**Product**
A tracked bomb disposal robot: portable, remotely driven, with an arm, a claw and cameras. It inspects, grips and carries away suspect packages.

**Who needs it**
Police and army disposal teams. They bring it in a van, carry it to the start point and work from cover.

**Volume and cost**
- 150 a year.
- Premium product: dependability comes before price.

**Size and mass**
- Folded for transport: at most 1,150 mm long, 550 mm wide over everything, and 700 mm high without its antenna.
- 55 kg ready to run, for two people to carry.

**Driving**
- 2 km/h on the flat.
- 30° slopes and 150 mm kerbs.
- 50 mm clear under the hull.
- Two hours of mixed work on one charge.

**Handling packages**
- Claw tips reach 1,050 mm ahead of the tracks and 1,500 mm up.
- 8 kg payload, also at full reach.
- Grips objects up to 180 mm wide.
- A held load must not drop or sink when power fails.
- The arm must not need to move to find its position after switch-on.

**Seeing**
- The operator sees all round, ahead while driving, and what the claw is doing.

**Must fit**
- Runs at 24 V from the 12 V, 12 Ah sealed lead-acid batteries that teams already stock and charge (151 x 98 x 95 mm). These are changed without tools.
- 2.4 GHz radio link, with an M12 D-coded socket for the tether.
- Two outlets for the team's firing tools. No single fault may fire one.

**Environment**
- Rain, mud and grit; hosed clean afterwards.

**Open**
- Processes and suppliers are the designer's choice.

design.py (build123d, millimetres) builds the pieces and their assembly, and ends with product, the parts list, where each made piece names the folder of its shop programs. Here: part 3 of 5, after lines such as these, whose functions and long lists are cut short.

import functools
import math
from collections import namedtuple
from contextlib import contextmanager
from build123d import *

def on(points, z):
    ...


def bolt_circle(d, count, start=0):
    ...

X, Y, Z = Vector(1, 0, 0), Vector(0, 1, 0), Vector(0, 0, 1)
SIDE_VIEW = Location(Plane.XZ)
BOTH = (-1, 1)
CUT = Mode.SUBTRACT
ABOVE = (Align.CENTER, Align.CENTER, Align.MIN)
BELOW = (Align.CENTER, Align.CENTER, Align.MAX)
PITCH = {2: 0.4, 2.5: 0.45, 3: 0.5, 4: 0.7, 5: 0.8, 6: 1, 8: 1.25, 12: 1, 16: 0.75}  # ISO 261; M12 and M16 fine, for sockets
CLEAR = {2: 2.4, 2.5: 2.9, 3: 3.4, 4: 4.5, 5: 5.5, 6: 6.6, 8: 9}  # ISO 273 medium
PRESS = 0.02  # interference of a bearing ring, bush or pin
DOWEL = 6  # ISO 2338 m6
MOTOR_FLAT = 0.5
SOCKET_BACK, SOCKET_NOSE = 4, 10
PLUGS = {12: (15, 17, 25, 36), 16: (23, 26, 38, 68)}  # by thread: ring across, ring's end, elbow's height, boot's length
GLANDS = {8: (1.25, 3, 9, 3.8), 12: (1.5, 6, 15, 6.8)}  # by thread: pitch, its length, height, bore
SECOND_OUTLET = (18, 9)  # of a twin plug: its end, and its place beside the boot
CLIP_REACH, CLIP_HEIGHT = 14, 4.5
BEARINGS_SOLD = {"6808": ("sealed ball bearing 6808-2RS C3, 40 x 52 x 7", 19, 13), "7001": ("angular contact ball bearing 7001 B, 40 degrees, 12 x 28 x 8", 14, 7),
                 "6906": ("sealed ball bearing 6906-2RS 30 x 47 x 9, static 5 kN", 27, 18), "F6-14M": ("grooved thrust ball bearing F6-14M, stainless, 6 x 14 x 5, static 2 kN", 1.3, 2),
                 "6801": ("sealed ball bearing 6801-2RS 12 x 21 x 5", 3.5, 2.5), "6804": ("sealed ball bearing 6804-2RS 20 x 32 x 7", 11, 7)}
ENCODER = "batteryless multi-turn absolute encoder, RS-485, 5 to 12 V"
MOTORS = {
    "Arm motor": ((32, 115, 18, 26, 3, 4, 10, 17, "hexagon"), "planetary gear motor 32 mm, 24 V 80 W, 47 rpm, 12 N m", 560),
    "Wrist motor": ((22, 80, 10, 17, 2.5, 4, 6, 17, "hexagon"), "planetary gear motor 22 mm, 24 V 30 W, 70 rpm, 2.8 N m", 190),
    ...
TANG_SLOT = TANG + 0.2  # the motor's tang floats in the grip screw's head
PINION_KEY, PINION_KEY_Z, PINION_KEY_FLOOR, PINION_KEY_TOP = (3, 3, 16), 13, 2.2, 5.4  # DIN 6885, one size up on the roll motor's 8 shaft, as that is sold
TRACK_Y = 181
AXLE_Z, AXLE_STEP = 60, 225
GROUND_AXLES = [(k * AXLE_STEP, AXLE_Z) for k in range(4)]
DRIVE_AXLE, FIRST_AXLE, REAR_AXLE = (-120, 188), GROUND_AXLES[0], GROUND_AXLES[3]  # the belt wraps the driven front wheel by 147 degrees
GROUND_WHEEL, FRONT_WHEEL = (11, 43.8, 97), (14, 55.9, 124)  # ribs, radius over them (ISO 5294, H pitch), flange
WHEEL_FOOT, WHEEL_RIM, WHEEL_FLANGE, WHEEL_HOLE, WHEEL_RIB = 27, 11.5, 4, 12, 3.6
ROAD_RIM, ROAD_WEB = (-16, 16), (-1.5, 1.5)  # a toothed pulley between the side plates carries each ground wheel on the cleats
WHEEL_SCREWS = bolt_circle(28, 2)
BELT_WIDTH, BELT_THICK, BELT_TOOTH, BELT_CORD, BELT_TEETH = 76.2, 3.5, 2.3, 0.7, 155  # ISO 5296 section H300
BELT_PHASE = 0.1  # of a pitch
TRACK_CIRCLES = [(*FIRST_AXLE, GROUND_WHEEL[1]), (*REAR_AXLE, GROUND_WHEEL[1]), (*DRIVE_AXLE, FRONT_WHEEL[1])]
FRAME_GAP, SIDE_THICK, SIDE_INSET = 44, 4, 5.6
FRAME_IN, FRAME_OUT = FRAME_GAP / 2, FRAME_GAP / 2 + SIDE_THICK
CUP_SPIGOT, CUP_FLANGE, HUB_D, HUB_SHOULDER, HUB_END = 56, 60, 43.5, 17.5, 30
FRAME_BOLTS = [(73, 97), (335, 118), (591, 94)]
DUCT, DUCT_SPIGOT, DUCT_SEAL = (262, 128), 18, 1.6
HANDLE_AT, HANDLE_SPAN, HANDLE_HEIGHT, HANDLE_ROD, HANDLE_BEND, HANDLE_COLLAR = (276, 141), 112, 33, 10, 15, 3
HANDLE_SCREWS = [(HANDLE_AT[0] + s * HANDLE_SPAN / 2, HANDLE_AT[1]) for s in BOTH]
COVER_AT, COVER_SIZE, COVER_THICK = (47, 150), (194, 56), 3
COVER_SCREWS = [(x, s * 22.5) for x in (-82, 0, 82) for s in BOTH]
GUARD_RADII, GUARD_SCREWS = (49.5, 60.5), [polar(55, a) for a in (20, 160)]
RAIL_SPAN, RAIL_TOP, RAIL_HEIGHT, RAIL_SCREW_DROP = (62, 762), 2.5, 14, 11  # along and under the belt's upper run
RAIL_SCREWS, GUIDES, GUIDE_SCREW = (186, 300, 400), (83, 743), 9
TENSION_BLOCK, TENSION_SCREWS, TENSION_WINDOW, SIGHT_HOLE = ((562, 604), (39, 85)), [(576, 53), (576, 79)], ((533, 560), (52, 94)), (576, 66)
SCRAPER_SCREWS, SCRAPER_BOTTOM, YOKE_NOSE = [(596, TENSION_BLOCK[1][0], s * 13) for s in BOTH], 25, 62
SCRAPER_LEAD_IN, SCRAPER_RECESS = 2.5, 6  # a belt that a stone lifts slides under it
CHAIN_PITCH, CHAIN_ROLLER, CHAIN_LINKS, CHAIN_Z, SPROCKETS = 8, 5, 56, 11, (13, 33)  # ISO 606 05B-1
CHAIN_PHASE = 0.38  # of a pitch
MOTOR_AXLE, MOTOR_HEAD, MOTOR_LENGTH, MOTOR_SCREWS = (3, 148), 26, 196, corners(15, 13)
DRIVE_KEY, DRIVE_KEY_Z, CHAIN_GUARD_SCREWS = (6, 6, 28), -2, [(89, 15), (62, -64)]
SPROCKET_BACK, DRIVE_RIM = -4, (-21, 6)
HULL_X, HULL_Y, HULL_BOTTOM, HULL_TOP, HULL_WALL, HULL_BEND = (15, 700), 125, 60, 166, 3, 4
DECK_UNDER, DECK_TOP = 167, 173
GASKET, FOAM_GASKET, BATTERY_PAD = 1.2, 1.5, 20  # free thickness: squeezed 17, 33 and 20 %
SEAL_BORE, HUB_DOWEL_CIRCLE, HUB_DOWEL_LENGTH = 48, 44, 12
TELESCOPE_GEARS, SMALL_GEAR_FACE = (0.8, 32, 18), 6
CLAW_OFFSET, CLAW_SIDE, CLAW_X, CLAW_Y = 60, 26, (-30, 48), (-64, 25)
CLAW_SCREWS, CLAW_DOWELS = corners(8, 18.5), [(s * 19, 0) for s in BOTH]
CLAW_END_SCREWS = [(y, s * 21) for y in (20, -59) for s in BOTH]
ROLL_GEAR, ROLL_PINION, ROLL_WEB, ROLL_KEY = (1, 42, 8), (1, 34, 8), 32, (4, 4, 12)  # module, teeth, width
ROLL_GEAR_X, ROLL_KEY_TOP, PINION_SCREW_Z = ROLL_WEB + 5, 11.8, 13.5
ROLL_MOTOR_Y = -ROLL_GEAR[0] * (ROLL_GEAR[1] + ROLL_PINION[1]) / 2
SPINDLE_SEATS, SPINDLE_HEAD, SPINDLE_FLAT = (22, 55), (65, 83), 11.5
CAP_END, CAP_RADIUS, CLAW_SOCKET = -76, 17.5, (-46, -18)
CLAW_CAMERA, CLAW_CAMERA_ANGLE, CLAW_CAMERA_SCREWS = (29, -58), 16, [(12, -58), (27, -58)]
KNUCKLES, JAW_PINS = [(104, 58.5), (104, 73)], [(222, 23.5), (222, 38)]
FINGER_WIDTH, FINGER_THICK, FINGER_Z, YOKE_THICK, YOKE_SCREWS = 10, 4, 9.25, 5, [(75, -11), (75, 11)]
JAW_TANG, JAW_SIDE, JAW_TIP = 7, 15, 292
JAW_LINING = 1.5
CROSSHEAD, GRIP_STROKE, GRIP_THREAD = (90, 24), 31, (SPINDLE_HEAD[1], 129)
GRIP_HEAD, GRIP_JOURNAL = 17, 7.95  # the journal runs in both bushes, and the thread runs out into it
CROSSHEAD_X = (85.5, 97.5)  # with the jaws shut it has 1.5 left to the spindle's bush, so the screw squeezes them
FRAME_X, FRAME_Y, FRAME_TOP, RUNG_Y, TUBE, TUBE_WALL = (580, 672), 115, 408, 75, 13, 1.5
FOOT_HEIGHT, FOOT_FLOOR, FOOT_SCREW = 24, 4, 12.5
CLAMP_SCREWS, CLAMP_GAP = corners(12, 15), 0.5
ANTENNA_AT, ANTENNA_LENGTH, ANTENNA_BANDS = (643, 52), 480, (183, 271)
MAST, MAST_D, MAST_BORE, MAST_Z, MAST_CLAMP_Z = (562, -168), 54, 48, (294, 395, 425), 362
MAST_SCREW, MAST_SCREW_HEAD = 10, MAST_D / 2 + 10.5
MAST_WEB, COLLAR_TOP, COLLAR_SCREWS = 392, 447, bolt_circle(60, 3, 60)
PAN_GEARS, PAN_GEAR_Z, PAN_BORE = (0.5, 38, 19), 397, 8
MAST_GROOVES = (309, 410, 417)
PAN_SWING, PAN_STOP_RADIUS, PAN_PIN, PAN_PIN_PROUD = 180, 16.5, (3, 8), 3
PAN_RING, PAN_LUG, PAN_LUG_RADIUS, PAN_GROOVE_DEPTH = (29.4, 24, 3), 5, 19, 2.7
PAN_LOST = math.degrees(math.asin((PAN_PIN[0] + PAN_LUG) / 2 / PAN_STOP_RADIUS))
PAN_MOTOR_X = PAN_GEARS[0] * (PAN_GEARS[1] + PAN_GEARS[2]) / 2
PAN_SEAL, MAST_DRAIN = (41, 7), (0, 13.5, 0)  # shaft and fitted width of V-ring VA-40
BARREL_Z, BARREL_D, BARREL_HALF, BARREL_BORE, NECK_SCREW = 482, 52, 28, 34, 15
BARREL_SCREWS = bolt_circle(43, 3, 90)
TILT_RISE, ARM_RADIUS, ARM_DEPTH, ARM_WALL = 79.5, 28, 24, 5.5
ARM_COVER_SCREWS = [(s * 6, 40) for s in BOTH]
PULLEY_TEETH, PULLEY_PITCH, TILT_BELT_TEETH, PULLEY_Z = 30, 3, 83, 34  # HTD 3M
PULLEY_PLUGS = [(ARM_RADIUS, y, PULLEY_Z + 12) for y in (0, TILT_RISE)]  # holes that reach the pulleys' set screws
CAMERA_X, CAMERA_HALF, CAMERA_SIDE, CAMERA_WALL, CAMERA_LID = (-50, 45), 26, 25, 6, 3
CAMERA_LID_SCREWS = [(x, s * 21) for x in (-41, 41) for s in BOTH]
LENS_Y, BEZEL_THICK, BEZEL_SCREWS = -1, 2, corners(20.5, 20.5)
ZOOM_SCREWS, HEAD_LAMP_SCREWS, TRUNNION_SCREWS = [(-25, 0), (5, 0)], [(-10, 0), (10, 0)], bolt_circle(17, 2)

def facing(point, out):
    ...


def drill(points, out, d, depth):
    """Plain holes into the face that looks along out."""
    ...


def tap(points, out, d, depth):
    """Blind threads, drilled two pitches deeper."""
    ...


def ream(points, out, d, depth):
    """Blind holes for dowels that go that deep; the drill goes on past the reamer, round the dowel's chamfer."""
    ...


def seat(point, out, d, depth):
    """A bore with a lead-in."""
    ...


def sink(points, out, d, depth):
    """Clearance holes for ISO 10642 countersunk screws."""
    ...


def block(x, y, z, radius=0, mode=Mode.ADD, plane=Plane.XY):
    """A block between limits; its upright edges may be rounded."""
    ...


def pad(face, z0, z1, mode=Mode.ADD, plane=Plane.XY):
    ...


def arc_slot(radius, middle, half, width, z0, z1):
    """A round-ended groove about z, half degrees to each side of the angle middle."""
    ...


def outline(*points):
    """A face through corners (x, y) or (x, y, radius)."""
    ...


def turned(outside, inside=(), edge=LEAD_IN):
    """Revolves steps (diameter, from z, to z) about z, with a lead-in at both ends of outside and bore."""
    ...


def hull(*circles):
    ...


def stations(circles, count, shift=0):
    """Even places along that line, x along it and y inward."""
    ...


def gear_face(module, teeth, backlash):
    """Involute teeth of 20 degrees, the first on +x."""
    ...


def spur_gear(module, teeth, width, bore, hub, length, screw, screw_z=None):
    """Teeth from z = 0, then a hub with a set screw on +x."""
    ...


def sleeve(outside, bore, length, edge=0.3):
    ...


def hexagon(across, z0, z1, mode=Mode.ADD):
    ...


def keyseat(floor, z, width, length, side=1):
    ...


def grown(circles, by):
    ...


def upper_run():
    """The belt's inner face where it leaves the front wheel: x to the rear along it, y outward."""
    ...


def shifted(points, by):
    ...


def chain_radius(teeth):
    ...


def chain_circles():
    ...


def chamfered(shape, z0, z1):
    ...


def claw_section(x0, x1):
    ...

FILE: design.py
def make_claw_body():
    x0, x1 = CLAW_X
    with BuildPart() as body:
        claw_section(x0, x1)
        pad(hull((0, 0, 22.8), (ROLL_MOTOR_Y, 0, 19)), ROLL_WEB + 4, x1, CUT, Plane.YZ)  # gear room
        seat((ROLL_WEB + 4, 0, 0), X, 32, ROLL_WEB + 4 - SPINDLE_SEATS[0])  # seat for ISO 15 bearing 6804
        drill([(x1, 0, 0)], X, 28, x1 - 4)
        for motor, y, web in (("Grip motor", 0, 0), ("Roll motor", ROLL_MOTOR_Y, ROLL_WEB)):
            d, _, pilot, circle, screw, count = MOTORS[motor][0][:6]
            drill([(x0, y, 0)], -X, d + 1, web - x0)
            drill([(web + 4, y, 0)], X, pilot, 4)
            sink([(web + 4, y + b, a) for a, b in bolt_circle(circle, count)], X, screw, 4)
        for x, out in ((x0, -X), (x1, X)):
            tap([(x, *p) for p in CLAW_END_SCREWS], out, 3, 8)
        drill(on(CLAW_SCREWS, CLAW_SIDE), Z, CLEAR[5], 2 * CLAW_SIDE)
        drill(on(CLAW_SCREWS, CLAW_SIDE), Z, 9.5, 10)
        ream(on(CLAW_DOWELS, -CLAW_SIDE), -Z, DOWEL + 0.02, HUB_DOWEL_LENGTH / 2 + 0.2)
        drill(on(CLAW_CAMERA_SCREWS, -CLAW_SIDE), -Z, CLEAR[4], 2 * CLAW_SIDE)
        drill(on(CLAW_CAMERA_SCREWS, -CLAW_SIDE), -Z, 7.5, 8)
    return body.part


def make_claw_front():
    x = CLAW_X[1]
    with BuildPart() as front:
        claw_section(x, x + 9)
        with Locations(facing((x, 0, 0), X)):
            Cylinder(23, 16, align=ABOVE)
        seat((x, 0, 0), -X, 32, SPINDLE_SEATS[1] + 7 - x)  # seat for ISO 15 bearing 6804
        drill([(x, 0, 0)], -X, 26, 16)
        drill([(x, ROLL_MOTOR_Y, 0)], -X, 24, 7)
        sink([(x + 9, *p) for p in CLAW_END_SCREWS], X, 3, 9)
    return front.part


def make_motor_cap():
    x = CLAW_X[0]
    with BuildPart() as cap:
        claw_section(x - 4, x)
        pad(hull((0, 0, CAP_RADIUS), (ROLL_MOTOR_Y, 0, CAP_RADIUS)), CAP_END, x, plane=Plane.YZ)
        pad(hull((0, 0, CAP_RADIUS - 3.5), (ROLL_MOTOR_Y, 0, CAP_RADIUS - 3.5)), CAP_END + 3, x, CUT, Plane.YZ)
        sink([(x - 4, *p) for p in CLAW_END_SCREWS], -X, 3, 4)
        drill(on([CLAW_SOCKET], CAP_RADIUS), Z, 12, 3.5)
    return cap.part


def make_roll_spindle():
    """About z; x lies along the finger pins."""
    start, (head, end) = SPINDLE_SEATS[0], SPINDLE_HEAD
    with BuildPart() as spindle:
        turned([(20, 18, start - 1.3), (19, start - 1.3, start), (20, start, SPINDLE_SEATS[1] + 7), (23.5, SPINDLE_SEATS[1] + 7, head), (40, head, end)], [(10 - PRESS, 18, end)])  # bearing seats k5; groove DIN 471, 20 x 1.2
        for s in BOTH:
            block(sorted((s * SPINDLE_FLAT, s * 21)), (-21, 21), (head, end), mode=CUT)
        drill([(SPINDLE_FLAT, y, z) for z, y in YOKE_SCREWS], X, 5, 2 * SPINDLE_FLAT)
        keyseat(7.5, 42, ROLL_KEY[0], ROLL_KEY[2])
    return spindle.part


def make_roll_gear():
    module, teeth, width = ROLL_GEAR
    start, end = SPINDLE_SEATS[0] + 7, SPINDLE_SEATS[1]
    with BuildPart() as gear:
        pad(gear_face(module, teeth, 0.1), ROLL_GEAR_X, ROLL_GEAR_X + width)
        drill([(0, 0, end)], Z, 22, end - start)
        turned([(22.6, start, start + 1), (28, start + 1, end - 1), (22.6, end - 1, end)], [(20.02, start, end)], 0.3)
        block((0, ROLL_KEY_TOP), (-ROLL_KEY[0] / 2, ROLL_KEY[0] / 2), (start, end), mode=CUT)
    return gear.part


def make_roll_pinion():
    with BuildPart() as pinion:
        add(spur_gear(*ROLL_PINION, 8.02, 20, 17, 3, PINION_SCREW_Z))
        block((0, PINION_KEY_TOP), (-PINION_KEY[0] / 2, PINION_KEY[0] / 2), (0, 17), mode=CUT)
    return pinion.part


def make_grip_screw():
    with BuildPart() as screw:
        turned([(15, 5.1, GRIP_HEAD), (GRIP_JOURNAL, GRIP_HEAD, GRIP_THREAD[0]), (8, *GRIP_THREAD)])
        block((-8, 8), (-TANG_SLOT / 2, TANG_SLOT / 2), (5, 13), mode=CUT)
        with Locations((0, 0, GRIP_THREAD[1])):
            Cone(0, 1.15, 2, align=BELOW, mode=CUT)  # centre hole
    return screw.part


def make_flanged_bush():
    with BuildPart() as bush:
        turned([(15, -1, 0), (10, 0, 5.5)], [(8, -1, 5.5)], 0.2)
    return bush.part


def make_crosshead():
    (x, y), (back, front) = CROSSHEAD, CROSSHEAD_X
    with BuildPart() as nut:
        pad(outline((back, -y - 5, 4), (x + 4.5, -y - 5, 4), (front, -9), (front, 9), (x + 4.5, y + 5, 4), (back, y + 5, 4)), -JAW_TANG, JAW_TANG)
        drill([(front, 0, 0)], X, 8, front - back)
        drill([(x, s * y, JAW_TANG) for s in BOTH], Z, 4 - PRESS, 2 * JAW_TANG)
    return nut.part


def make_yoke_plate():
    x, y = KNUCKLES[1]
    half = [(SPINDLE_HEAD[0] + 1, 20, 6), (x - 4, y + 9, 6), (x + 9, y + 5, 6), (x + 7, y - 22, 8), (SPINDLE_HEAD[1] + 3, 20, 8)]
    with BuildPart() as plate:
        pad(outline(*half, *((a, -b, r) for a, b, r in half[::-1])), -YOKE_THICK / 2, YOKE_THICK / 2)
        drill(on(YOKE_SCREWS, YOKE_THICK / 2), Z, CLEAR[5], YOKE_THICK)
        drill([(a, s * b, YOKE_THICK / 2) for a, b in KNUCKLES for s in BOTH], Z, 5 - PRESS, YOKE_THICK)
    return plate.part


def finger_reach():
    return (JAW_PINS[0][0] - KNUCKLES[0][0], JAW_PINS[0][1] - KNUCKLES[0][1])


def make_finger_link():
    with BuildPart() as link:
        pad(hull((0, 0, FINGER_WIDTH / 2), (*finger_reach(), FINGER_WIDTH / 2)), -FINGER_THICK / 2, FINGER_THICK / 2)
        drill(on([(0, 0), finger_reach()], FINGER_THICK / 2), Z, 5.05, FINGER_THICK)
    return link.part


def make_finger_crank():
    pin = Vector(CROSSHEAD) - Vector(KNUCKLES[0])
    along = lambda r: tuple(pin.normalized() * r)[:2]
    with BuildPart() as crank:
        with BuildSketch():
            add(hull((0, 0, 6.5), (*finger_reach(), FINGER_WIDTH / 2)))
            add(hull((0, 0, 6.5), (*along(38.8), 5.5)))
            fillet(vertices().sort_by_distance((4, -8, 0))[0], 8)
            add(hull((*along(34.2), 2.05), (*along(38.8), 2.05)), mode=CUT)
        extrude(amount=FINGER_THICK / 2, both=True)
        drill(on([(0, 0), finger_reach()], FINGER_THICK / 2), Z, 5.05, FINGER_THICK)
    return crank.part


def jaw_face(depth):
    """Heel, notch and fork, that far under the gripping face."""
    x = JAW_PINS[1][0]
    return [(x - 6.5, depth + 0.5), (x + 4, depth + 0.5), (x + 20, depth + 9, 6.5), (x + 40, depth), (JAW_TIP, depth)]


def jaw_fork():
    block((JAW_PINS[1][0] + 32, JAW_TIP + 10), (-4.2, 4.2), (-20, 1), 4.1, CUT, Plane.XZ)


def make_jaw():
    x, y = JAW_PINS[1]
    with BuildPart() as jaw:
        pad(outline(*jaw_face(JAW_LINING), (JAW_TIP, 5, 2), (x + 44, 9, 30), (x + 16, 21, 12), (x + 5, y + 6.5, 5), (x - 6.5, y + 6.5, 5)), -JAW_SIDE, JAW_SIDE)
        for s in BOTH:
            block((x - 20, x + 8), (12, y + 20), sorted((s * JAW_TANG, s * JAW_SIDE)), 5, CUT)
        jaw_fork()
        drill(on(JAW_PINS, JAW_TANG), Z, 4, 2 * JAW_TANG)
    return jaw.part


def make_jaw_lining():  # at a friction of 0.7 the pair holds 12 kg and more
    with BuildPart() as lining:
        pad(outline(*jaw_face(0), *jaw_face(JAW_LINING)[::-1]), -JAW_SIDE, JAW_SIDE)
        jaw_fork()
    return lining.part


def make_finger_spacer():
    return sleeve(9, 5.1, 2 * JAW_TANG)


def make_shoulder_screw(shoulder, length, d, reach):
    """ISO 7379 style, low head; z = 0 is the shoulder's end."""
    with BuildPart() as screw:
        turned([(d, -reach, 0), (shoulder - 0.03, 0, length), (shoulder + 4, length, length + 2.5)], edge=0.4)
        hexagon(d * 0.7, length + 0.5, length + 2.5, CUT)
    return screw.part


def make_claw_camera():
    with BuildPart() as camera:
        box = Plane(Pos(*CLAW_CAMERA) * Rot(0, 0, CLAW_CAMERA_ANGLE))
        block((-24, 24), (-25, 25), (CLAW_SIDE, CLAW_SIDE + 32), 2, plane=box)
        chamfer(camera.faces().sort_by(Axis.Z)[-1].edges(), 1.5)
        for y, d in ((0, 16), (-16, 7), (16, 7)):  # lens and two lights
            drill([box.from_local_coords((24, y, CLAW_SIDE + 16))], box.x_dir, d, 2)
        drill(on(CLAW_CAMERA_SCREWS, CLAW_SIDE), -Z, 4, 8)
    return camera.part


# ---------------------------------------------------------------- rear frame

MAST_REACH = math.hypot(FRAME_X[0] - MAST[0], FRAME_Y + MAST[1])
MAST_ANGLE = math.degrees(math.atan2(-FRAME_Y - MAST[1], FRAME_X[0] - MAST[0]))


def frame_tube(start, end):
    turned([(TUBE, start, end)], [(TUBE - 2 * TUBE_WALL, start, end)], 0)

def make_frame_post():
    """z = 0 is the corner of the frame."""
    with BuildPart() as post:
        frame_tube(DECK_TOP + FOOT_FLOOR - FRAME_TOP, TUBE)
        split(bisect_by=Plane((0, 0, 0), z_dir=(-1, 0, -1)))
    return post.part


def make_frame_bar():
    with BuildPart() as bar:
        frame_tube(-FRAME_Y - TUBE, FRAME_Y + TUBE)
        for s in BOTH:
            split(bisect_by=Plane((0, 0, s * FRAME_Y), z_dir=(-1, 0, -s)))
    return bar.part


def make_frame_rung():
    half = (FRAME_X[1] - FRAME_X[0]) / 2
    with BuildPart() as rung:
        frame_tube(3 - half, half - 3)
        drill([(0, TUBE, s * half) for s in BOTH], Y, TUBE, 2 * TUBE)
    return rung.part


def make_frame_foot():
    with BuildPart() as foot:
        block((-18, 18), (-9, 11), (0, 6), 2)
        block((-8.5, 8.5), (-9, 11), (6, FOOT_HEIGHT), 3)
        drill([(0, 0, FOOT_HEIGHT)], Z, TUBE + 0.2, FOOT_HEIGHT - FOOT_FLOOR)
        drill([(s * FOOT_SCREW, 0, 6) for s in BOTH], Z, CLEAR[4], 6)
        drill([(0, 11, 16)], Y, 4, 6)
    return foot.part


def make_clamp_cap():
    """The tube lies along y."""
    with BuildPart() as cap:
        block((-17, 17), (-22, 22), (CLAMP_GAP, 11))
        drill([(0, 22, 0)], Y, TUBE, 44)
        drill(on(CLAMP_SCREWS, 11), Z, CLEAR[4], 11)
    return cap.part


def clamp_saddle():
    drill([(0, 22, 0)], Y, TUBE, 44)
    tap(on(CLAMP_SCREWS, -CLAMP_GAP), Z, 4, 10)


def make_mast_clamp():
    with BuildPart() as clamp:
        block((-17, 17), (-22, 22), (22 - MAST_REACH, -CLAMP_GAP))
        drill([(0, 22, -MAST_REACH)], Y, MAST_D, 44)
        clamp_saddle()
        holes = [(0, s * MAST_SCREW, 0) for s in BOTH]
        drill(holes, Z, CLEAR[4], MAST_REACH - 20)
        drill(holes, Z, 7.5, MAST_REACH - MAST_SCREW_HEAD)
    return clamp.part


def make_mast_nut_bar():  # inside the tube, whose axis is y
    radius = MAST_BORE / 2
    with BuildPart() as bar:
        block((-6, 6), (-17, 17), (radius - 7, radius + 1))
        Cylinder(radius, 40, rotation=(90, 0, 0), mode=Mode.INTERSECT)
        drill([(0, s * MAST_SCREW, radius) for s in BOTH], Z, 4, 7)
    return bar.part


def make_antenna_bracket():
    x = RUNG_Y - ANTENNA_AT[1]
    with BuildPart() as bracket:
        block((-17, x + 12), (-22, 22), (-15, -CLAMP_GAP))
        clamp_saddle()
        drill([(x, 0, 0)], Z, 12, 15)
    return bracket.part


def make_antenna():
    with BuildPart() as antenna:
        turned([(12, -14, 0), (20, 0, 22), (15, 22, 170), (12, 170, ANTENNA_LENGTH)], edge=1)
        with Locations(*((0, 0, z + 10 * k) for z in ANTENNA_BANDS for k in range(3))):
            Cylinder(7.2, 6)
    return antenna.part


# ---------------------------------------------------------------- camera head


def grooved(d, start, end):
    """Steps for a length of the mast, with its rings 1.5 wide and 0.5 deep."""
    cuts = [start, *(z + k for z in MAST_GROOVES if start < z < end for k in (0, 1.5)), end]
    return [(d - k % 2, z0, z1) for k, (z0, z1) in enumerate(zip(cuts, cuts[1:]))]


def make_mast_tube():
    """x points to the frame's post."""
    bottom, swell, top = MAST_Z
    pilot, circle, screw, count = MOTORS["Pan motor"][0][2:6]
    with BuildPart() as tube:
        turned([*grooved(MAST_D, bottom, swell), *grooved(66, swell, top)], [(MAST_BORE, bottom, MAST_WEB), (10, MAST_WEB, MAST_WEB + 4), (50, MAST_WEB + 4, top)])
        drill([(-PAN_MOTOR_X, 0, MAST_WEB + 4)], Z, pilot, 4)
        sink([(-PAN_MOTOR_X, y, MAST_WEB + 4) for y, _ in bolt_circle(circle, count)], Z, screw, 4)
        drill(on(COLLAR_SCREWS, top), Z, CLEAR[3], top - swell)
        drill([(33, 0, PAN_GEAR_Z + 9)], X, 4, 9)  # reaches the pinion's set screw, and is plugged
        drill([(MAST_D / 2, 0, MAST_CLAMP_Z + s * MAST_SCREW) for s in BOTH], X, CLEAR[4], 4)
        for s in BOTH:
            drill([(s * MAST_D / 2, 0, bottom + 5)], s * X, CLEAR[3], 4)
    return tube.part


def make_mast_cap():
    with BuildPart() as cap:
        turned([(MAST_D, -4, 0), (MAST_BORE - 0.05, 0, 10)], [(12, -4, 0), (36, 0, 10)])
        for s in BOTH:
            drill([(s * MAST_BORE / 2, 0, 5)], s * X, 3, 7)
        drill([MAST_DRAIN], Z, CLEAR[3], 4)
    return cap.part


def make_pan_collar():
    bottom = MAST_Z[2]
    with BuildPart() as collar:
        turned([(49.95, bottom - 5, bottom), (72, bottom, COLLAR_TOP)], [(21 - PRESS / 2, bottom - 5, bottom), (18, bottom, COLLAR_TOP - 5), (21 - PRESS / 2, COLLAR_TOP - 5, COLLAR_TOP)])  # seats for ISO 15 bearings 6801
        tap(on(COLLAR_SCREWS, bottom), -Z, 3, 7)
        tap(on(COLLAR_SCREWS, COLLAR_TOP), Z, 3, 7)
        with Locations((0, 0, COLLAR_TOP - PAN_GROOVE_DEPTH)):
            add(sleeve(2 * PAN_STOP_RADIUS + 4.2, PAN_RING[1] - 0.3, PAN_GROOVE_DEPTH, 0), mode=CUT)
        arc_slot(PAN_LUG_RADIUS, PAN_SWING - MAST_ANGLE, PAN_LOST, PAN_LUG + 0.2, COLLAR_TOP - PAN_GROOVE_DEPTH, COLLAR_TOP)
    return collar.part


def make_pan_stop_ring():
    outside, bore, thick = PAN_RING
    with BuildPart() as ring:
        with BuildSketch():
            Circle(outside / 2)
            add(hull((0, 0, PAN_LUG / 2), (-PAN_LUG_RADIUS, 0, PAN_LUG / 2)))
            Circle(bore / 2, mode=CUT)
        extrude(amount=thick)
    return ring.part


def make_pan_spindle():
    neck, seal = COLLAR_TOP + 0.5, COLLAR_TOP + PAN_SEAL[1]
    with BuildPart() as spindle:
        turned([(12, PAN_GEAR_Z, COLLAR_TOP), (14.6, COLLAR_TOP, neck), (PAN_SEAL[0], neck, seal), (BARREL_D - 1, seal, BARREL_Z - 11)], [(PAN_BORE, PAN_GEAR_Z, BARREL_Z - 11)], 0.3)
        drill([(0, BARREL_HALF, BARREL_Z)], Y, BARREL_D, 2 * BARREL_HALF)
        sink([(0, s * NECK_SCREW, neck) for s in BOTH], -Z, 4, 12)
        ream([(PAN_STOP_RADIUS, 0, neck)], -Z, PAN_PIN[0] - PRESS, PAN_PIN[1] - PAN_PIN_PROUD)
        block((6 - MOTOR_FLAT, 7), (-4, 4), (PAN_GEAR_Z + 11, PAN_GEAR_Z + 18), mode=CUT)
    return spindle.part


def make_pan_seal():  # stretched onto the spindle; its lip runs on the collar's top, z = 0
    r, top = PAN_SEAL[0] / 2 - 0.6, PAN_SEAL[1]
    with BuildPart() as seal:
        revolve(outline((r, top), (r + 3.5, top), (r + 5, 3), (r + 2, 3), (r + 2, 2.3), (r + 5, 0.7), (r + 4.7, -0.4), (r, 1.8)).moved(SIDE_VIEW), Axis.Z)
    return seal.part


def make_pan_spacer():
    return sleeve(14.6, 12.1, COLLAR_TOP - 5 - MAST_Z[2])


def make_pan_gear():
    return spur_gear(PAN_GEARS[0], PAN_GEARS[1], SMALL_GEAR_FACE, 12.02, 17.5, MAST_Z[2] - 5.5 - PAN_GEAR_Z, 3)


def make_pan_pinion():
    return spur_gear(PAN_GEARS[0], PAN_GEARS[2], SMALL_GEAR_FACE, 3.02, 8, 12, 2.5)


def make_head_barrel():
    """In the side view, about its own axis."""
    pilot, circle, screw, count = MOTORS["Tilt motor"][0][2:6]
    with BuildPart() as barrel:
        turned([(BARREL_D, -BARREL_HALF, BARREL_HALF)], [(BARREL_BORE, -BARREL_HALF, BARREL_HALF - 4), (pilot, BARREL_HALF - 4, BARREL_HALF)], 0.3)
        sink(on(bolt_circle(circle, count), BARREL_HALF), Z, screw, 4)
        for s in BOTH:
            tap(on(BARREL_SCREWS, s * BARREL_HALF), s * Z, 3, 9)
        drill([(0, -BARREL_D / 2, s * NECK_SCREW) for s in BOTH], -Y, 4, 10)
        drill([(0, -BARREL_D / 2, 0)], -Y, 13, 12)  # cable way
    return barrel.part


def arm_outline(radius=ARM_RADIUS):
    return hull((0, 0, radius), (0, TILT_RISE, radius))


def make_belt_arm():
    floor, top = BARREL_HALF + ARM_WALL, BARREL_HALF + ARM_DEPTH
    with BuildPart() as arm:
        pad(arm_outline(), BARREL_HALF, top)
        pad(arm_outline(ARM_RADIUS - 2.5), floor, top, CUT)
        pad(hull(*((*p, 4.5) for p in ARM_COVER_SCREWS)), floor, top)
        tap(on(ARM_COVER_SCREWS, top), Z, 3, 8)
        drill(on([(0, 0), (0, TILT_RISE)], floor), Z, 10 - PRESS, ARM_WALL)
        sink(on(BARREL_SCREWS, floor), Z, 3, ARM_WALL)
        drill(PULLEY_PLUGS, X, 4, 4)
    return arm.part


def make_belt_cover():
    with BuildPart() as cover:
        add(chamfered(arm_outline(), 0, 3))
        drill(on(ARM_COVER_SCREWS, 3), Z, CLEAR[3], 3)
    return cover.part


def make_idle_arm():
    with BuildPart() as arm:
        pad(arm_outline(), -6, 0)
        drill([(0, TILT_RISE, 0)], Z, 10 - PRESS, 6)
        drill([(0, 0, 0)], Z, BARREL_BORE, 6)
        drill(on(BARREL_SCREWS, 0), Z, CLEAR[3], 6)
        drill(on(ARM_COVER_SCREWS, 0), Z, 3, 6)
    return arm.part


def make_barrel_cap():
    with BuildPart() as cap:
        turned([(BARREL_D, -18, 0)], [(8, -18, -15), (BARREL_BORE, -15, 0)], 0.4)
        drill(on(BARREL_SCREWS, 0), Z, CLEAR[3], 18)
    return cap.part


def make_camera_housing():
    """In the side view, about the tilt axis."""
    (front, rear), top = CAMERA_X, CAMERA_HALF - CAMERA_LID - 1
    with BuildPart() as housing:
        block(CAMERA_X, (-CAMERA_SIDE, CAMERA_SIDE), (-top, CAMERA_HALF), 3, plane=Plane.XZ)
        block((front + 7, rear - 7), (CAMERA_WALL - CAMERA_SIDE, CAMERA_SIDE - CAMERA_WALL), (-top, CAMERA_HALF - 4), 5.5, CUT, Plane.XZ)
        block((LENS_Y - 20, LENS_Y + 20), (-20, 20), (front, front + 2), 6, CUT, Plane.YZ)
        drill([(front, LENS_Y, 0)], -X, 28, 8)
        tap([(front, LENS_Y + y, z) for z, y in BEZEL_SCREWS], -X, 2, 4.5)
        drill([(rear, 10, 0)], X, 12, 8)
        tap([(x, top, z) for x, z in CAMERA_LID_SCREWS], Y, 3, 7)
        sink([(x, -CAMERA_HALF, z) for x, z in ZOOM_SCREWS], -Y, 3, 4)
        drill(on(TRUNNION_SCREWS, CAMERA_SIDE), Z, 2.5, CAMERA_WALL)
        drill([(0, 0, -CAMERA_SIDE)], -Z, 6, CAMERA_WALL)
    return housing.part


def make_camera_lid():
    with BuildPart() as lid:
        block(CAMERA_X, (-CAMERA_SIDE, CAMERA_SIDE), (0, CAMERA_LID), 3)
        drill(on(CAMERA_LID_SCREWS + HEAD_LAMP_SCREWS, CAMERA_LID), Z, CLEAR[3], CAMERA_LID)
    return lid.part


def make_camera_gasket():
    with BuildPart() as gasket:
        block(CAMERA_X, (-CAMERA_SIDE, CAMERA_SIDE), (0, GASKET), 3)
        block((-34, 34), (CAMERA_WALL - CAMERA_SIDE, CAMERA_SIDE - CAMERA_WALL), (0, GASKET), 5, CUT)
        drill(on(CAMERA_LID_SCREWS, GASKET), Z, CLEAR[3], GASKET)
    return gasket.part


def make_camera_window():
    with BuildPart() as glass:
        block((LENS_Y - 19.8, LENS_Y + 19.8), (-19.8, 19.8), (CAMERA_X[0], CAMERA_X[0] + 2), 6, plane=Plane.YZ)
    return glass.part


def make_window_bezel():
    with BuildPart() as bezel:
        block((-24.5, 24.5), (-24.5, 24.5), (0, BEZEL_THICK), 4)
        block((-18, 18), (-18, 18), (0, BEZEL_THICK), 6, CUT)
        sink(on(BEZEL_SCREWS, BEZEL_THICK), Z, 2, BEZEL_THICK)
    return bezel.part


def make_zoom_camera():
    with BuildPart() as camera:
        block((-32, 16), (4 - CAMERA_HALF, 17), (-17, 17))
        with Locations(facing((-32, LENS_Y, 0), -X)):
            Cylinder(13, 10, align=ABOVE)
        drill([(x, 4 - CAMERA_HALF, z) for x, z in ZOOM_SCREWS], -Y, 3, 6)
    return camera.part


def make_head_lamp():
    with BuildPart() as lamp:
        pad(hull((-14, 20, 17), (14, 20, 17)), -22, 22, plane=Plane.YZ)
        fillet(lamp.edges().filter_by(Axis.X, reverse=True), 2)
        block((-16, 16), (-10, 10), (0, 4), 2)
        drill([(-22, s * 14, 20) for s in BOTH], -X, 24, 3)
        drill(on(HEAD_LAMP_SCREWS, 0), -Z, 3, 7)
    return lamp.part


def make_tilt_trunnion():
    with BuildPart() as trunnion:
        turned([(24, CAMERA_SIDE, BARREL_HALF - 1.05), (7.97, BARREL_HALF - 1.05, PULLEY_Z + 16)], edge=0.3)
        sink(on(TRUNNION_SCREWS, BARREL_HALF - 1.05), Z, 2.5, 2)
        block((4 - MOTOR_FLAT, 5), (-4, 4), (PULLEY_Z + 9, PULLEY_Z + 16), mode=CUT)
    return trunnion.part


def tilt_circles():
    radius = PULLEY_TEETH * PULLEY_PITCH / 2 / math.pi
    return [(0, 0, radius), (0, TILT_RISE, radius)]


def make_pulley(bore):
    tip = tilt_circles()[0][2] - 0.38
    with BuildPart() as pulley:
        turned([(32, 0, 1), (2 * tip, 1, 8), (32, 8, 9), (18, 9, 15)], [(bore + 0.02, 0, 15)], 0.2)
        drill(on(bolt_circle(2 * tip - 0.6, PULLEY_TEETH), 8), Z, 1.9, 7)
        drill([(9, 0, 12)], X, 3, 9)
    return pulley.part


def make_tilt_belt():
    with BuildPart() as belt:
        with BuildSketch(Plane.XY.offset(1.5)):
            add(hull(*grown(tilt_circles(), 0.9)))
            add(hull(*grown(tilt_circles(), -0.38)), mode=CUT)
            with Locations(*[p * Pos(0, 0.68) for p in stations(tilt_circles(), TILT_BELT_TEETH)]):
                Circle(0.85)
        extrude(amount=6)
    return belt.part


# ---------------------------------------------------------------- the bill of materials, and the order of assembly

ALU, HARD_ALU, SHEET_ALU = "aluminium 6061-T6", "aluminium 7075-T6", "aluminium 5052-H32"
STEEL, STAINLESS, BRONZE, ACETAL = "alloy steel 42CrMo4", "stainless steel 303", "phosphor bronze", "acetal (POM)"
OLIVE, BLACK, PLUM, NATURAL, BRIGHT = "#74776b anodised", "#1d1d22 anodised", "#2d2531 anodised", "#c4c7ca anodised", "aluminium"
SCREW_NAMES = {"ISO4762": "Cap screw", "ISO7380": "Button screw", "ISO10642": "Countersunk screw", "ISO4017": "Hexagon bolt", "ISO4026": "Set screw"}

pieces, places, bodies = {}, {}, {"chassis": []}
joins, joints, stops, couples, followers, loops, drives, order = [], [], [], [], [], [], [], []
benches = [order]


def made(name, material, finish, **more):
    pieces[name] = {"folder": name.lower().replace(" ", "_"), "material": material, "finish": finish, **more}
    return name


def bought(name, sold_as, material=None, finish=None, grams=None, **more):
    pieces[name] = {"bought": sold_as, **{k: v for k, v in (("material", material), ("finish", finish), ("grams", grams)) if v}, **more}
    return name


def thread(d, start, end, male=False, pitch=None):
    return {"male": male, "d": d, "pitch": pitch or PITCH[d], "from": list(start), "to": list(end)}


def point(frame, *p):
    return [round(v, 3) for v in (frame * Pos(*p)).position]


def direction(frame, v):
    return [round(c, 6) for c in (frame * Pos(v)).position - frame.position]


def copy_of(name, place, body):
    places.setdefault(name, []).append(place)
    copy = f"{name}-{len(places[name])}"
    bodies.setdefault(body, []).append(copy)
    return copy


def step(copies, way, travel=None, **how):
    benches[-1].append({"put": copies, **(how or {"from": way, "travel": travel or 400})})


def fit(name, body, where, way=Z, travel=None, **how):
    """Places one copy or several, which come from their own direction way. Gives the copies' names."""
    many = where if isinstance(where, list) else [where]
    copies = [copy_of(name, place, body) for place in many]
    step(copies, direction(many[0], way), travel, **how)
    return copies if isinstance(where, list) else copies[0]


def fit_unit(parts, way, travel=None):
    """The parts (name, place, body) of one bought unit, in one step."""
    copies = [copy_of(*part) for part in parts]
    step(copies, direction(parts[0][1], way), travel)
    return copies


@contextmanager
def bench(name, frame, way, travel=None, **how):
    """What is fitted inside is built aside, and goes in as one."""
    benches.append([])
    yield
    steps = benches.pop()
    benches[-1].append({"group": name, "steps": steps})
    step(["@" + name], direction(frame, way), travel, **how)


def screws(size, body, frame, points, out, travel=None):
    """All go in with medium threadlocker, which also seals the tapped holes in deck, ledges and transom."""
    standard, sizes = size.split()
    return fit(bought(f"{SCREW_NAMES[standard]} {sizes}", size, finish="stainless steel"), body, [frame * facing(p, out) for p in points], travel=travel)


def bearing(number, place, fixed, turning, way=Z):
    sold_as, outer, inner = BEARINGS_SOLD.get(number, (f"BEARING {number}", None, None))
    look = ("bearing steel", "ground steel") if outer else (None, None)
    return fit_unit([(bought(f"Bearing {number} outer ring", sold_as, *look, outer), place, fixed), (bought(f"Bearing {number} inner ring", sold_as, *look, inner), place, turning)], way)


def gear_motor(name, place, fixed, turning, wall, turn=0, travel=None):
    """A gear motor behind a wall of that thickness, with its screws."""
    sizes, kind, grams = MOTORS[name]
    sold_as = f"{kind}, {ENCODER}"
    circle, screw, count = sizes[3:6]
    holes = bolt_circle(circle, count)
    case = bought(name, sold_as, "steel", "dark grey steel", grams, threads=[thread(screw, (*p, 0), (*p, -6)) for p in holes])
    unit = fit_unit([(case, place, fixed), (bought(name + " shaft", sold_as, "steel", "ground steel", round(0.006 * sizes[6] ** 2 * (sizes[7] + 8), 1)), place * Rot(0, 0, turn), turning)], -Z, travel)
    screws(f"ISO10642 M{screw}x{10 if screw == 3 else 8}", fixed, place, on(holes, wall), Z)
    return unit


def key(sizes, body, place, way=X, form="A", **how):
    text = "x".join(map(str, sizes))
    name = f"Key {text}" if form == "A" else f"Square key {text}"
    return fit(bought(name, f"parallel key DIN 6885 {form} {text}", "steel C45", "steel", round(math.prod(sizes) * 0.0073, 1)), body, place, way, 60, **how)


def dowels(length, holder, body, frame, points, out, sunk):
    """Pressed that deep into the holder's face, which looks along out."""
    pins = fit(bought(f"Dowel {DOWEL}x{length}", f"ISO2338 {DOWEL}x{length}"), body, [frame * facing(p, out) * Pos(0, 0, -sunk) for p in points])
    joins.extend([pin, holder, "press"] for pin in pins)


def socket(size, body, place):
    threads = [thread(size, (0, 0, 0), (0, 0, -SOCKET_BACK), True), thread(size, (0, 0, 3.5), (0, 0, SOCKET_NOSE), True)]
    return fit(bought(f"Socket M{size}", f"positionable circular panel socket M{size} with lock nut, IP67", "brass", "nickel", size + 2, threads=threads), body, place)


def plug(name, size, body, place, finish="black plastic", travel=None):
    sold_as = f"moulded circular {name.lower()} M{size}, IP67"
    ring = bought(f"{name} ring", sold_as, "brass", "nickel", size, threads=[thread(size, (0, 0, 3.5), (0, 0, SOCKET_NOSE))])
    return fit_unit([(ring, place, body), (bought(name, sold_as, "TPU", finish, size + 4), place, body)], Z, travel)[1]


def dust_cap(body, place):
    fit(bought("Dust cap", "dust cap for M12 socket", "brass", "nickel", 6, threads=[thread(12, (0, 0, 3.5), (0, 0, SOCKET_NOSE))]), body, place)


def p_clip(name, cable, body, place, screw="ISO7380 M4x6"):
    """Fits a clip, and gives the hold that it makes."""
    clip = fit(bought(name, f"nylon P-clip for {cable:.0f} mm cable", "PA6", "black plastic", 1, flexible=True), body, place)
    screws(screw, body, place, [(0, 0, 1.5)], Z)
    return {"by": clip, "at": point(place, CLIP_REACH, 0, CLIP_HEIGHT), "along": direction(place, Y)}


def cable_gland(name, size, body, place, travel=None):
    """Fits a gland, and gives the hold that it makes."""
    pitch, reach = GLANDS[size][:2]
    threads = [thread(size, (0, 0, 0), (0, 0, -reach), True, pitch)]
    gland = fit(bought(name, f"cable gland M{size}, IP68", "PA6", "black plastic", reach / 3, threads=threads), body, place, travel=travel)
    return {"by": gland, "at": point(place, 0, 0, 3), "along": direction(place, Z)}


def hinge(name, parent, child, frame, axis=Z, **more):
    joints.append({"name": name, "type": "hinge", "on": parent, "moves": child, "at": point(frame, 0, 0, 0), "axis": direction(frame, axis), **more})


ends, holds = {}, {}


def lead(copy, frame, at, out, by="lead", row=None, **more):
    return {"on": copy, "by": by, "at": point(frame, *at), "out": direction(frame, out), **({"row": direction(frame, row)} if row is not None else {}), **more}


def solder_cups(copy, place, by="solder"):
    """The back of a socket, potted once it is wired; one that no iron reaches goes in with its leads on."""
    return lead(copy, place, (0, 0, -SOCKET_BACK), -Z, by, X, pitch=0.9)


def plugged(copy, name, size, body, place, pins, finish="black plastic", travel=None):
    """Fits a plug to that socket, and gives the cable's end at it."""
    start, neck, tail = PLUGS[size][1:]
    at, out = ((0, 0, start + tail), Z) if name.startswith("Straight") else ((tail, 0, neck), X)
    contacts = {"amps": 3, "mm2": 0.34} if size == 16 else {}  # IEC 61076-2-106, 12 crimped poles
    return lead(copy, place, at, out, f"M{size} {pins}", drawn=plug(name, size, body, place, finish, travel), **contacts)  # one shell for all pin counts


def second_outlet(end, place):
    return lead(end["drawn"], place, (*SECOND_OUTLET, PLUGS[12][2]), X, "mould")


def copies(name, shape):
    return [shape.moved(place) for place in places[name]]


def phase(centre, radius, spots):
    """The angle of that one of the spots which lies best on the circle."""
    best = min((s.position - Vector(centre) for s in spots), key=lambda v: abs(v.length - radius))
    return math.degrees(math.atan2(best.Y, best.X))


def track_module(side, s):
    """s is 1 on the left: the way from the hull outward, along z of the side view."""
    mid = SIDE_VIEW * Pos(0, 0, s * TRACK_Y)
    at = lambda p, z, up=1, turn=0: mid * Pos(*p, s * z) * Rot(0, 0, turn) * Rot(0 if s * up > 0 else 180, 0, 0)
    flat = lambda p, z: mid * Pos(*p, s * z)
    run, out = mid * upper_run(), s * Z
    gaps = stations(grown(TRACK_CIRCLES, BELT_CORD), BELT_TEETH, BELT_PHASE + 0.5)
    rollers = [Pos(*DRIVE_AXLE) * p for p in stations(chain_circles(), CHAIN_LINKS, CHAIN_PHASE)]
    axles = [(f"{side} track", DRIVE_AXLE, FRONT_WHEEL)] + [(f"{side} wheel {k}", p, GROUND_WHEEL) for k, p in enumerate(GROUND_AXLES, 1)]
    turns = [phase(p, sizes[1] + BELT_CORD, gaps) + 360 * k / sizes[0] for (_, p, sizes), k in zip(axles, (4, 0, 5, 1, 0))]
    cup, pulleys = made("Bearing cup", ALU, NATURAL), {}

    def keyed_on(body, place, z, *sold):
        screw = [(0, HUB_D / 2 + 6, z), (0, HUB_D / 2, z)]
        copy = fit(bought(*sold, threads=[thread(5, *screw)]), body, place, Z if z > SPROCKET_BACK else -Z)
        screws("ISO4026 M5x6", body, place, screw[:1], Y)
        return copy

    with bench(f"{side} track module", mid, out):
        fit(made("Inner side plate", ALU, OLIVE), "chassis", flat((0, 0), -FRAME_IN - SIDE_THICK / 2))
        fit(cup, "chassis", [at(p, 0, -1) for _, p, _ in axles], -Z, 80)
        for (name, p, _), turn in zip(axles, turns):
            with bench(f"{name} hub", mid, out, 80):
                place = at(p, 0, 1, turn)
                hub = fit(made("Wheel hub", ALU, NATURAL), name, place)
                key(DRIVE_KEY, name, place * Pos(HUB_D / 2 - 3.5, 0, DRIVE_KEY_Z))
                if p == DRIVE_AXLE:
                    sprocket = keyed_on(name, place, CHAIN_Z - 10, "Drive sprocket", f"sprocket 05B-1, {SPROCKETS[1]} teeth, bored and keyed", "steel C45", "blackened steel", 185)
                    pulleys[name] = keyed_on(name, place, SPROCKET_BACK - 9, "Drive pulley", "timing pulley 28 H, 27 wide, webbed, bored and keyed", "aluminium", "dark grey paint", 205)
                else:
                    pulleys[name] = keyed_on(name, place, ROAD_WEB[0] - 5, "Road pulley", "timing pulley 22 H, 32 wide, webbed, bored and keyed", "aluminium", "dark grey paint", 134)
                for up in BOTH:
                    joins.append([bearing("6808", at(p, up * HUB_SHOULDER, up), "chassis", name)[1], hub, "press"])
        fit(made("Tension yoke", ALU, NATURAL), "chassis", flat(REAR_AXLE, 0), path=[[-60, 0, 0], [0, -s * 80, 0]])
        sold_as = "right-angle gear motor, IP67, 24 V 150 W, 265 rpm, 5 N m, with spring brake, suppressor and 13-tooth sprocket"
        place = at(MOTOR_AXLE, -FRAME_IN)
        case = bought("Track motor", sold_as, "steel", "black paint", 1350, threads=[thread(5, (*p, 0), (*p, 11)) for p in MOTOR_SCREWS])
        output = at(MOTOR_AXLE, -FRAME_IN, 1, phase(MOTOR_AXLE, chain_radius(SPROCKETS[0]), rollers))
        motor = fit_unit([(case, place, "chassis"), (bought("Track motor shaft", sold_as, "steel", "steel", 45), output, f"{side} motor")], Z)
        ends[f"{side} motor"] = lead(motor[0], place, (MOTOR_LENGTH, 0, 27), X, row=Y)
        fit(made("Motor plate", ALU, OLIVE), "chassis", flat(COVER_AT, -FRAME_OUT - COVER_THICK / 2), -out)
        fit(bought("Washer M5", "ISO7089 M5", finish="stainless steel"), "chassis", [place * facing(p, -Z) for p in on(MOTOR_SCREWS, -SIDE_THICK - COVER_THICK)])
        screws("ISO7380 M5x16", "chassis", place, on(MOTOR_SCREWS, -SIDE_THICK - COVER_THICK - 1), -Z)
        chain = fit(bought("Drive chain", f"roller chain 05B-1, {CHAIN_LINKS} pitches", "steel", "grey steel", 82), "chassis", flat(DRIVE_AXLE, CHAIN_Z), in_place="wound")
        fit(made("Chain guard" if s > 0 else "Right chain guard", "PA12", "black plastic"), "chassis", flat(DRIVE_AXLE, -0.15), out)
        forming = bought("Thread forming screw", "thread-forming screw for plastics 4 x 16", "stainless steel", "stainless steel", 1.7, threads=[thread(4, (0, 0, 0), (0, 0, -16), True, -1.8)])
        fit(forming, "chassis", [at(p, -FRAME_OUT, -1) for p in shifted(CHAIN_GUARD_SCREWS, DRIVE_AXLE)])
        fit(made("Slide rail", ACETAL, "black plastic"), "chassis", run, out)
        with bench(f"{side} tensioner", mid, out, path=[[-10, 0, 0], [0, -s * 80, 0]]):
            fit(made("Tension block", ALU, NATURAL), "chassis", mid)
            fit(bought("Nut M8", "ISO4032 M8"), "chassis", mid * facing((TENSION_BLOCK[0][0], AXLE_Z, 0), -X))
            screws("ISO4017 M8x80", "chassis", mid, [(REAR_AXLE[0] - YOKE_NOSE + 6 - 80, AXLE_Z, 0)], -X)
        fit(made("Frame spacer", ALU, NATURAL), "chassis", [at(p, -FRAME_IN) for p in FRAME_BOLTS])
        fit(cup, "chassis", [at(p, 0) for _, p, _ in axles], Z, 80)
        with bench(f"{side} outer plate", mid, out, 80):
            fit(made("Outer side plate", ALU, OLIVE), "chassis", flat((0, 0), FRAME_IN + SIDE_THICK / 2))
            fit(bought("Handle collar", "handle collar 5.3 x 16 x 3", "stainless steel", "stainless steel", 4), "chassis", [at(p, FRAME_OUT) for p in HANDLE_SCREWS])
            fit(made("Handle", "stainless steel 304", "polished stainless steel"), "chassis", at(HANDLE_AT, FRAME_OUT + HANDLE_COLLAR))
            screws("ISO7380 M5x16", "chassis", mid, on(HANDLE_SCREWS, s * FRAME_IN), -out)
        fit(made("Motor cover", ALU, OLIVE), "chassis", at(COVER_AT, FRAME_OUT + COVER_THICK / 2))
        fit(made("Wheel guard", ALU, OLIVE), "chassis", flat(FIRST_AXLE, FRAME_OUT + COVER_THICK / 2), out)
        screws("ISO7380 M3x8", "chassis", flat(FIRST_AXLE, FRAME_OUT + COVER_THICK), on(GUARD_SCREWS, 0), out)
        for up in BOTH:
            screws("ISO10642 M3x8" if up > 0 else "ISO7380 M3x8", "chassis", flat(COVER_AT, up * (FRAME_OUT + COVER_THICK)), on(COVER_SCREWS, 0), up * out)
            screws("ISO7380 M4x16", "chassis", run, [(t, -RAIL_SCREW_DROP, s * up * FRAME_OUT) for t in RAIL_SCREWS], up * out)
            screws("ISO7380 M5x12", "chassis", mid, on(TENSION_SCREWS, s * up * FRAME_OUT), up * out)
            if up > 0:
                fit(made("Scraper", ACETAL, "black plastic"), "chassis", mid, -Y)
                screws("ISO4762 M5x20", "chassis", mid, [(x, SCRAPER_BOTTOM + SCRAPER_RECESS, z) for x, _, z in SCRAPER_SCREWS], -Y)
                cords = bought("Track cords", "endless wound sleeve of dipped aramid cord 0.8, 72 wide, 1970 long", "aramid", "#3a3634 fabric", 95)
                with bench(f"{side} belt", mid, out):
                    cords = fit(cords, "chassis", mid)
                    belt = fit(made("Track", "rubber NR", "#4f4a48 rubber"), "chassis", mid)
                joins.append([belt, cords, "overmould"])
            for (name, p, sizes), turn in zip(axles, turns):
                place = at(p, up * WHEEL_FOOT, up, turn)
                fit(made("Front wheel" if sizes is FRONT_WHEEL else "Ground wheel", ALU, PLUM), name, place)
                fit(bought("Washer M6", "ISO7089 M6", finish="stainless steel"), name, [place * Pos(*q, WHEEL_RIM + WHEEL_FLANGE) for q in WHEEL_SCREWS])
                screws("ISO4017 M6x25", name, place, on(WHEEL_SCREWS, WHEEL_RIM + WHEEL_FLANGE + 1.6), Z)
            for t in GUIDES:
                place = run * Pos(t, -RAIL_SCREW_DROP, s * up * FRAME_OUT) * Rot(0, 0 if s * up > 0 else 180, 0)
                fit(made("Track guide", ALU, PLUM), "chassis", place)
                screws("ISO4762 M4x35", "chassis", place, [(k * GUIDE_SCREW, 0, 19.5) for k in BOTH], Z)
        fit(bought("Washer M8", "ISO7089 M8"), "chassis", [at(p, FRAME_OUT) for p in FRAME_BOLTS])
        screws("ISO4017 M8x100", "chassis", mid, on(FRAME_BOLTS, s * (FRAME_OUT + 1.6)), out)
        fit(made("Stand off", ALU, OLIVE), "chassis", [at(p, -FRAME_OUT, -1) for p in FRAME_BOLTS])
        fit(made("Cable duct", ACETAL, "black plastic"), "chassis", at(DUCT, -FRAME_OUT, -1))
        fit(bought("Duct seal", "ORING 18x2"), "chassis", flat(DUCT, HULL_Y + DUCT_SEAL / 2 - TRACK_Y))
    holds[f"{side} duct"] = cable_gland("Duct gland", 12, "chassis", at(DUCT, HULL_Y - 5 - TRACK_Y, -1), 40)
    for name, p, _ in axles:
        hinge(name, "chassis", name, flat(p, 0))
        if p != DRIVE_AXLE:
            couples.append({"follows": name, "drive": axles[0][0], "between": [pulleys[name], pulleys[axles[0][0]]], "belt": belt})
    hinge(f"{side} motor", "chassis", f"{side} motor", flat(MOTOR_AXLE, 0))
    couples.append({"follows": f"{side} motor", "drive": axles[0][0], "between": [motor[1], sprocket], "belt": chain})
    drives.append({"joint": axles[0][0], "by": motor, "rated": 12.3, "peak": 31, "speed": 626, "brake": True})  # motor x 33 / 13 x 0.97


def sealed_screws(d, length, frame, points, out, body="chassis"):
    fit(bought(f"Sealing washer M{d}", f"bonded seal M{d}, stainless steel with NBR lip", "stainless steel", "stainless steel", 0.3), body, [frame * facing(p, out) for p in points])
    screws(f"ISO7380 M{d}x{length}", body, frame * Pos(out), points, out)


def past_bosses(area):
    return [[0, 0, 2], [0, -math.copysign(7, sum(area[1])), 0], [0, 0, 400]]
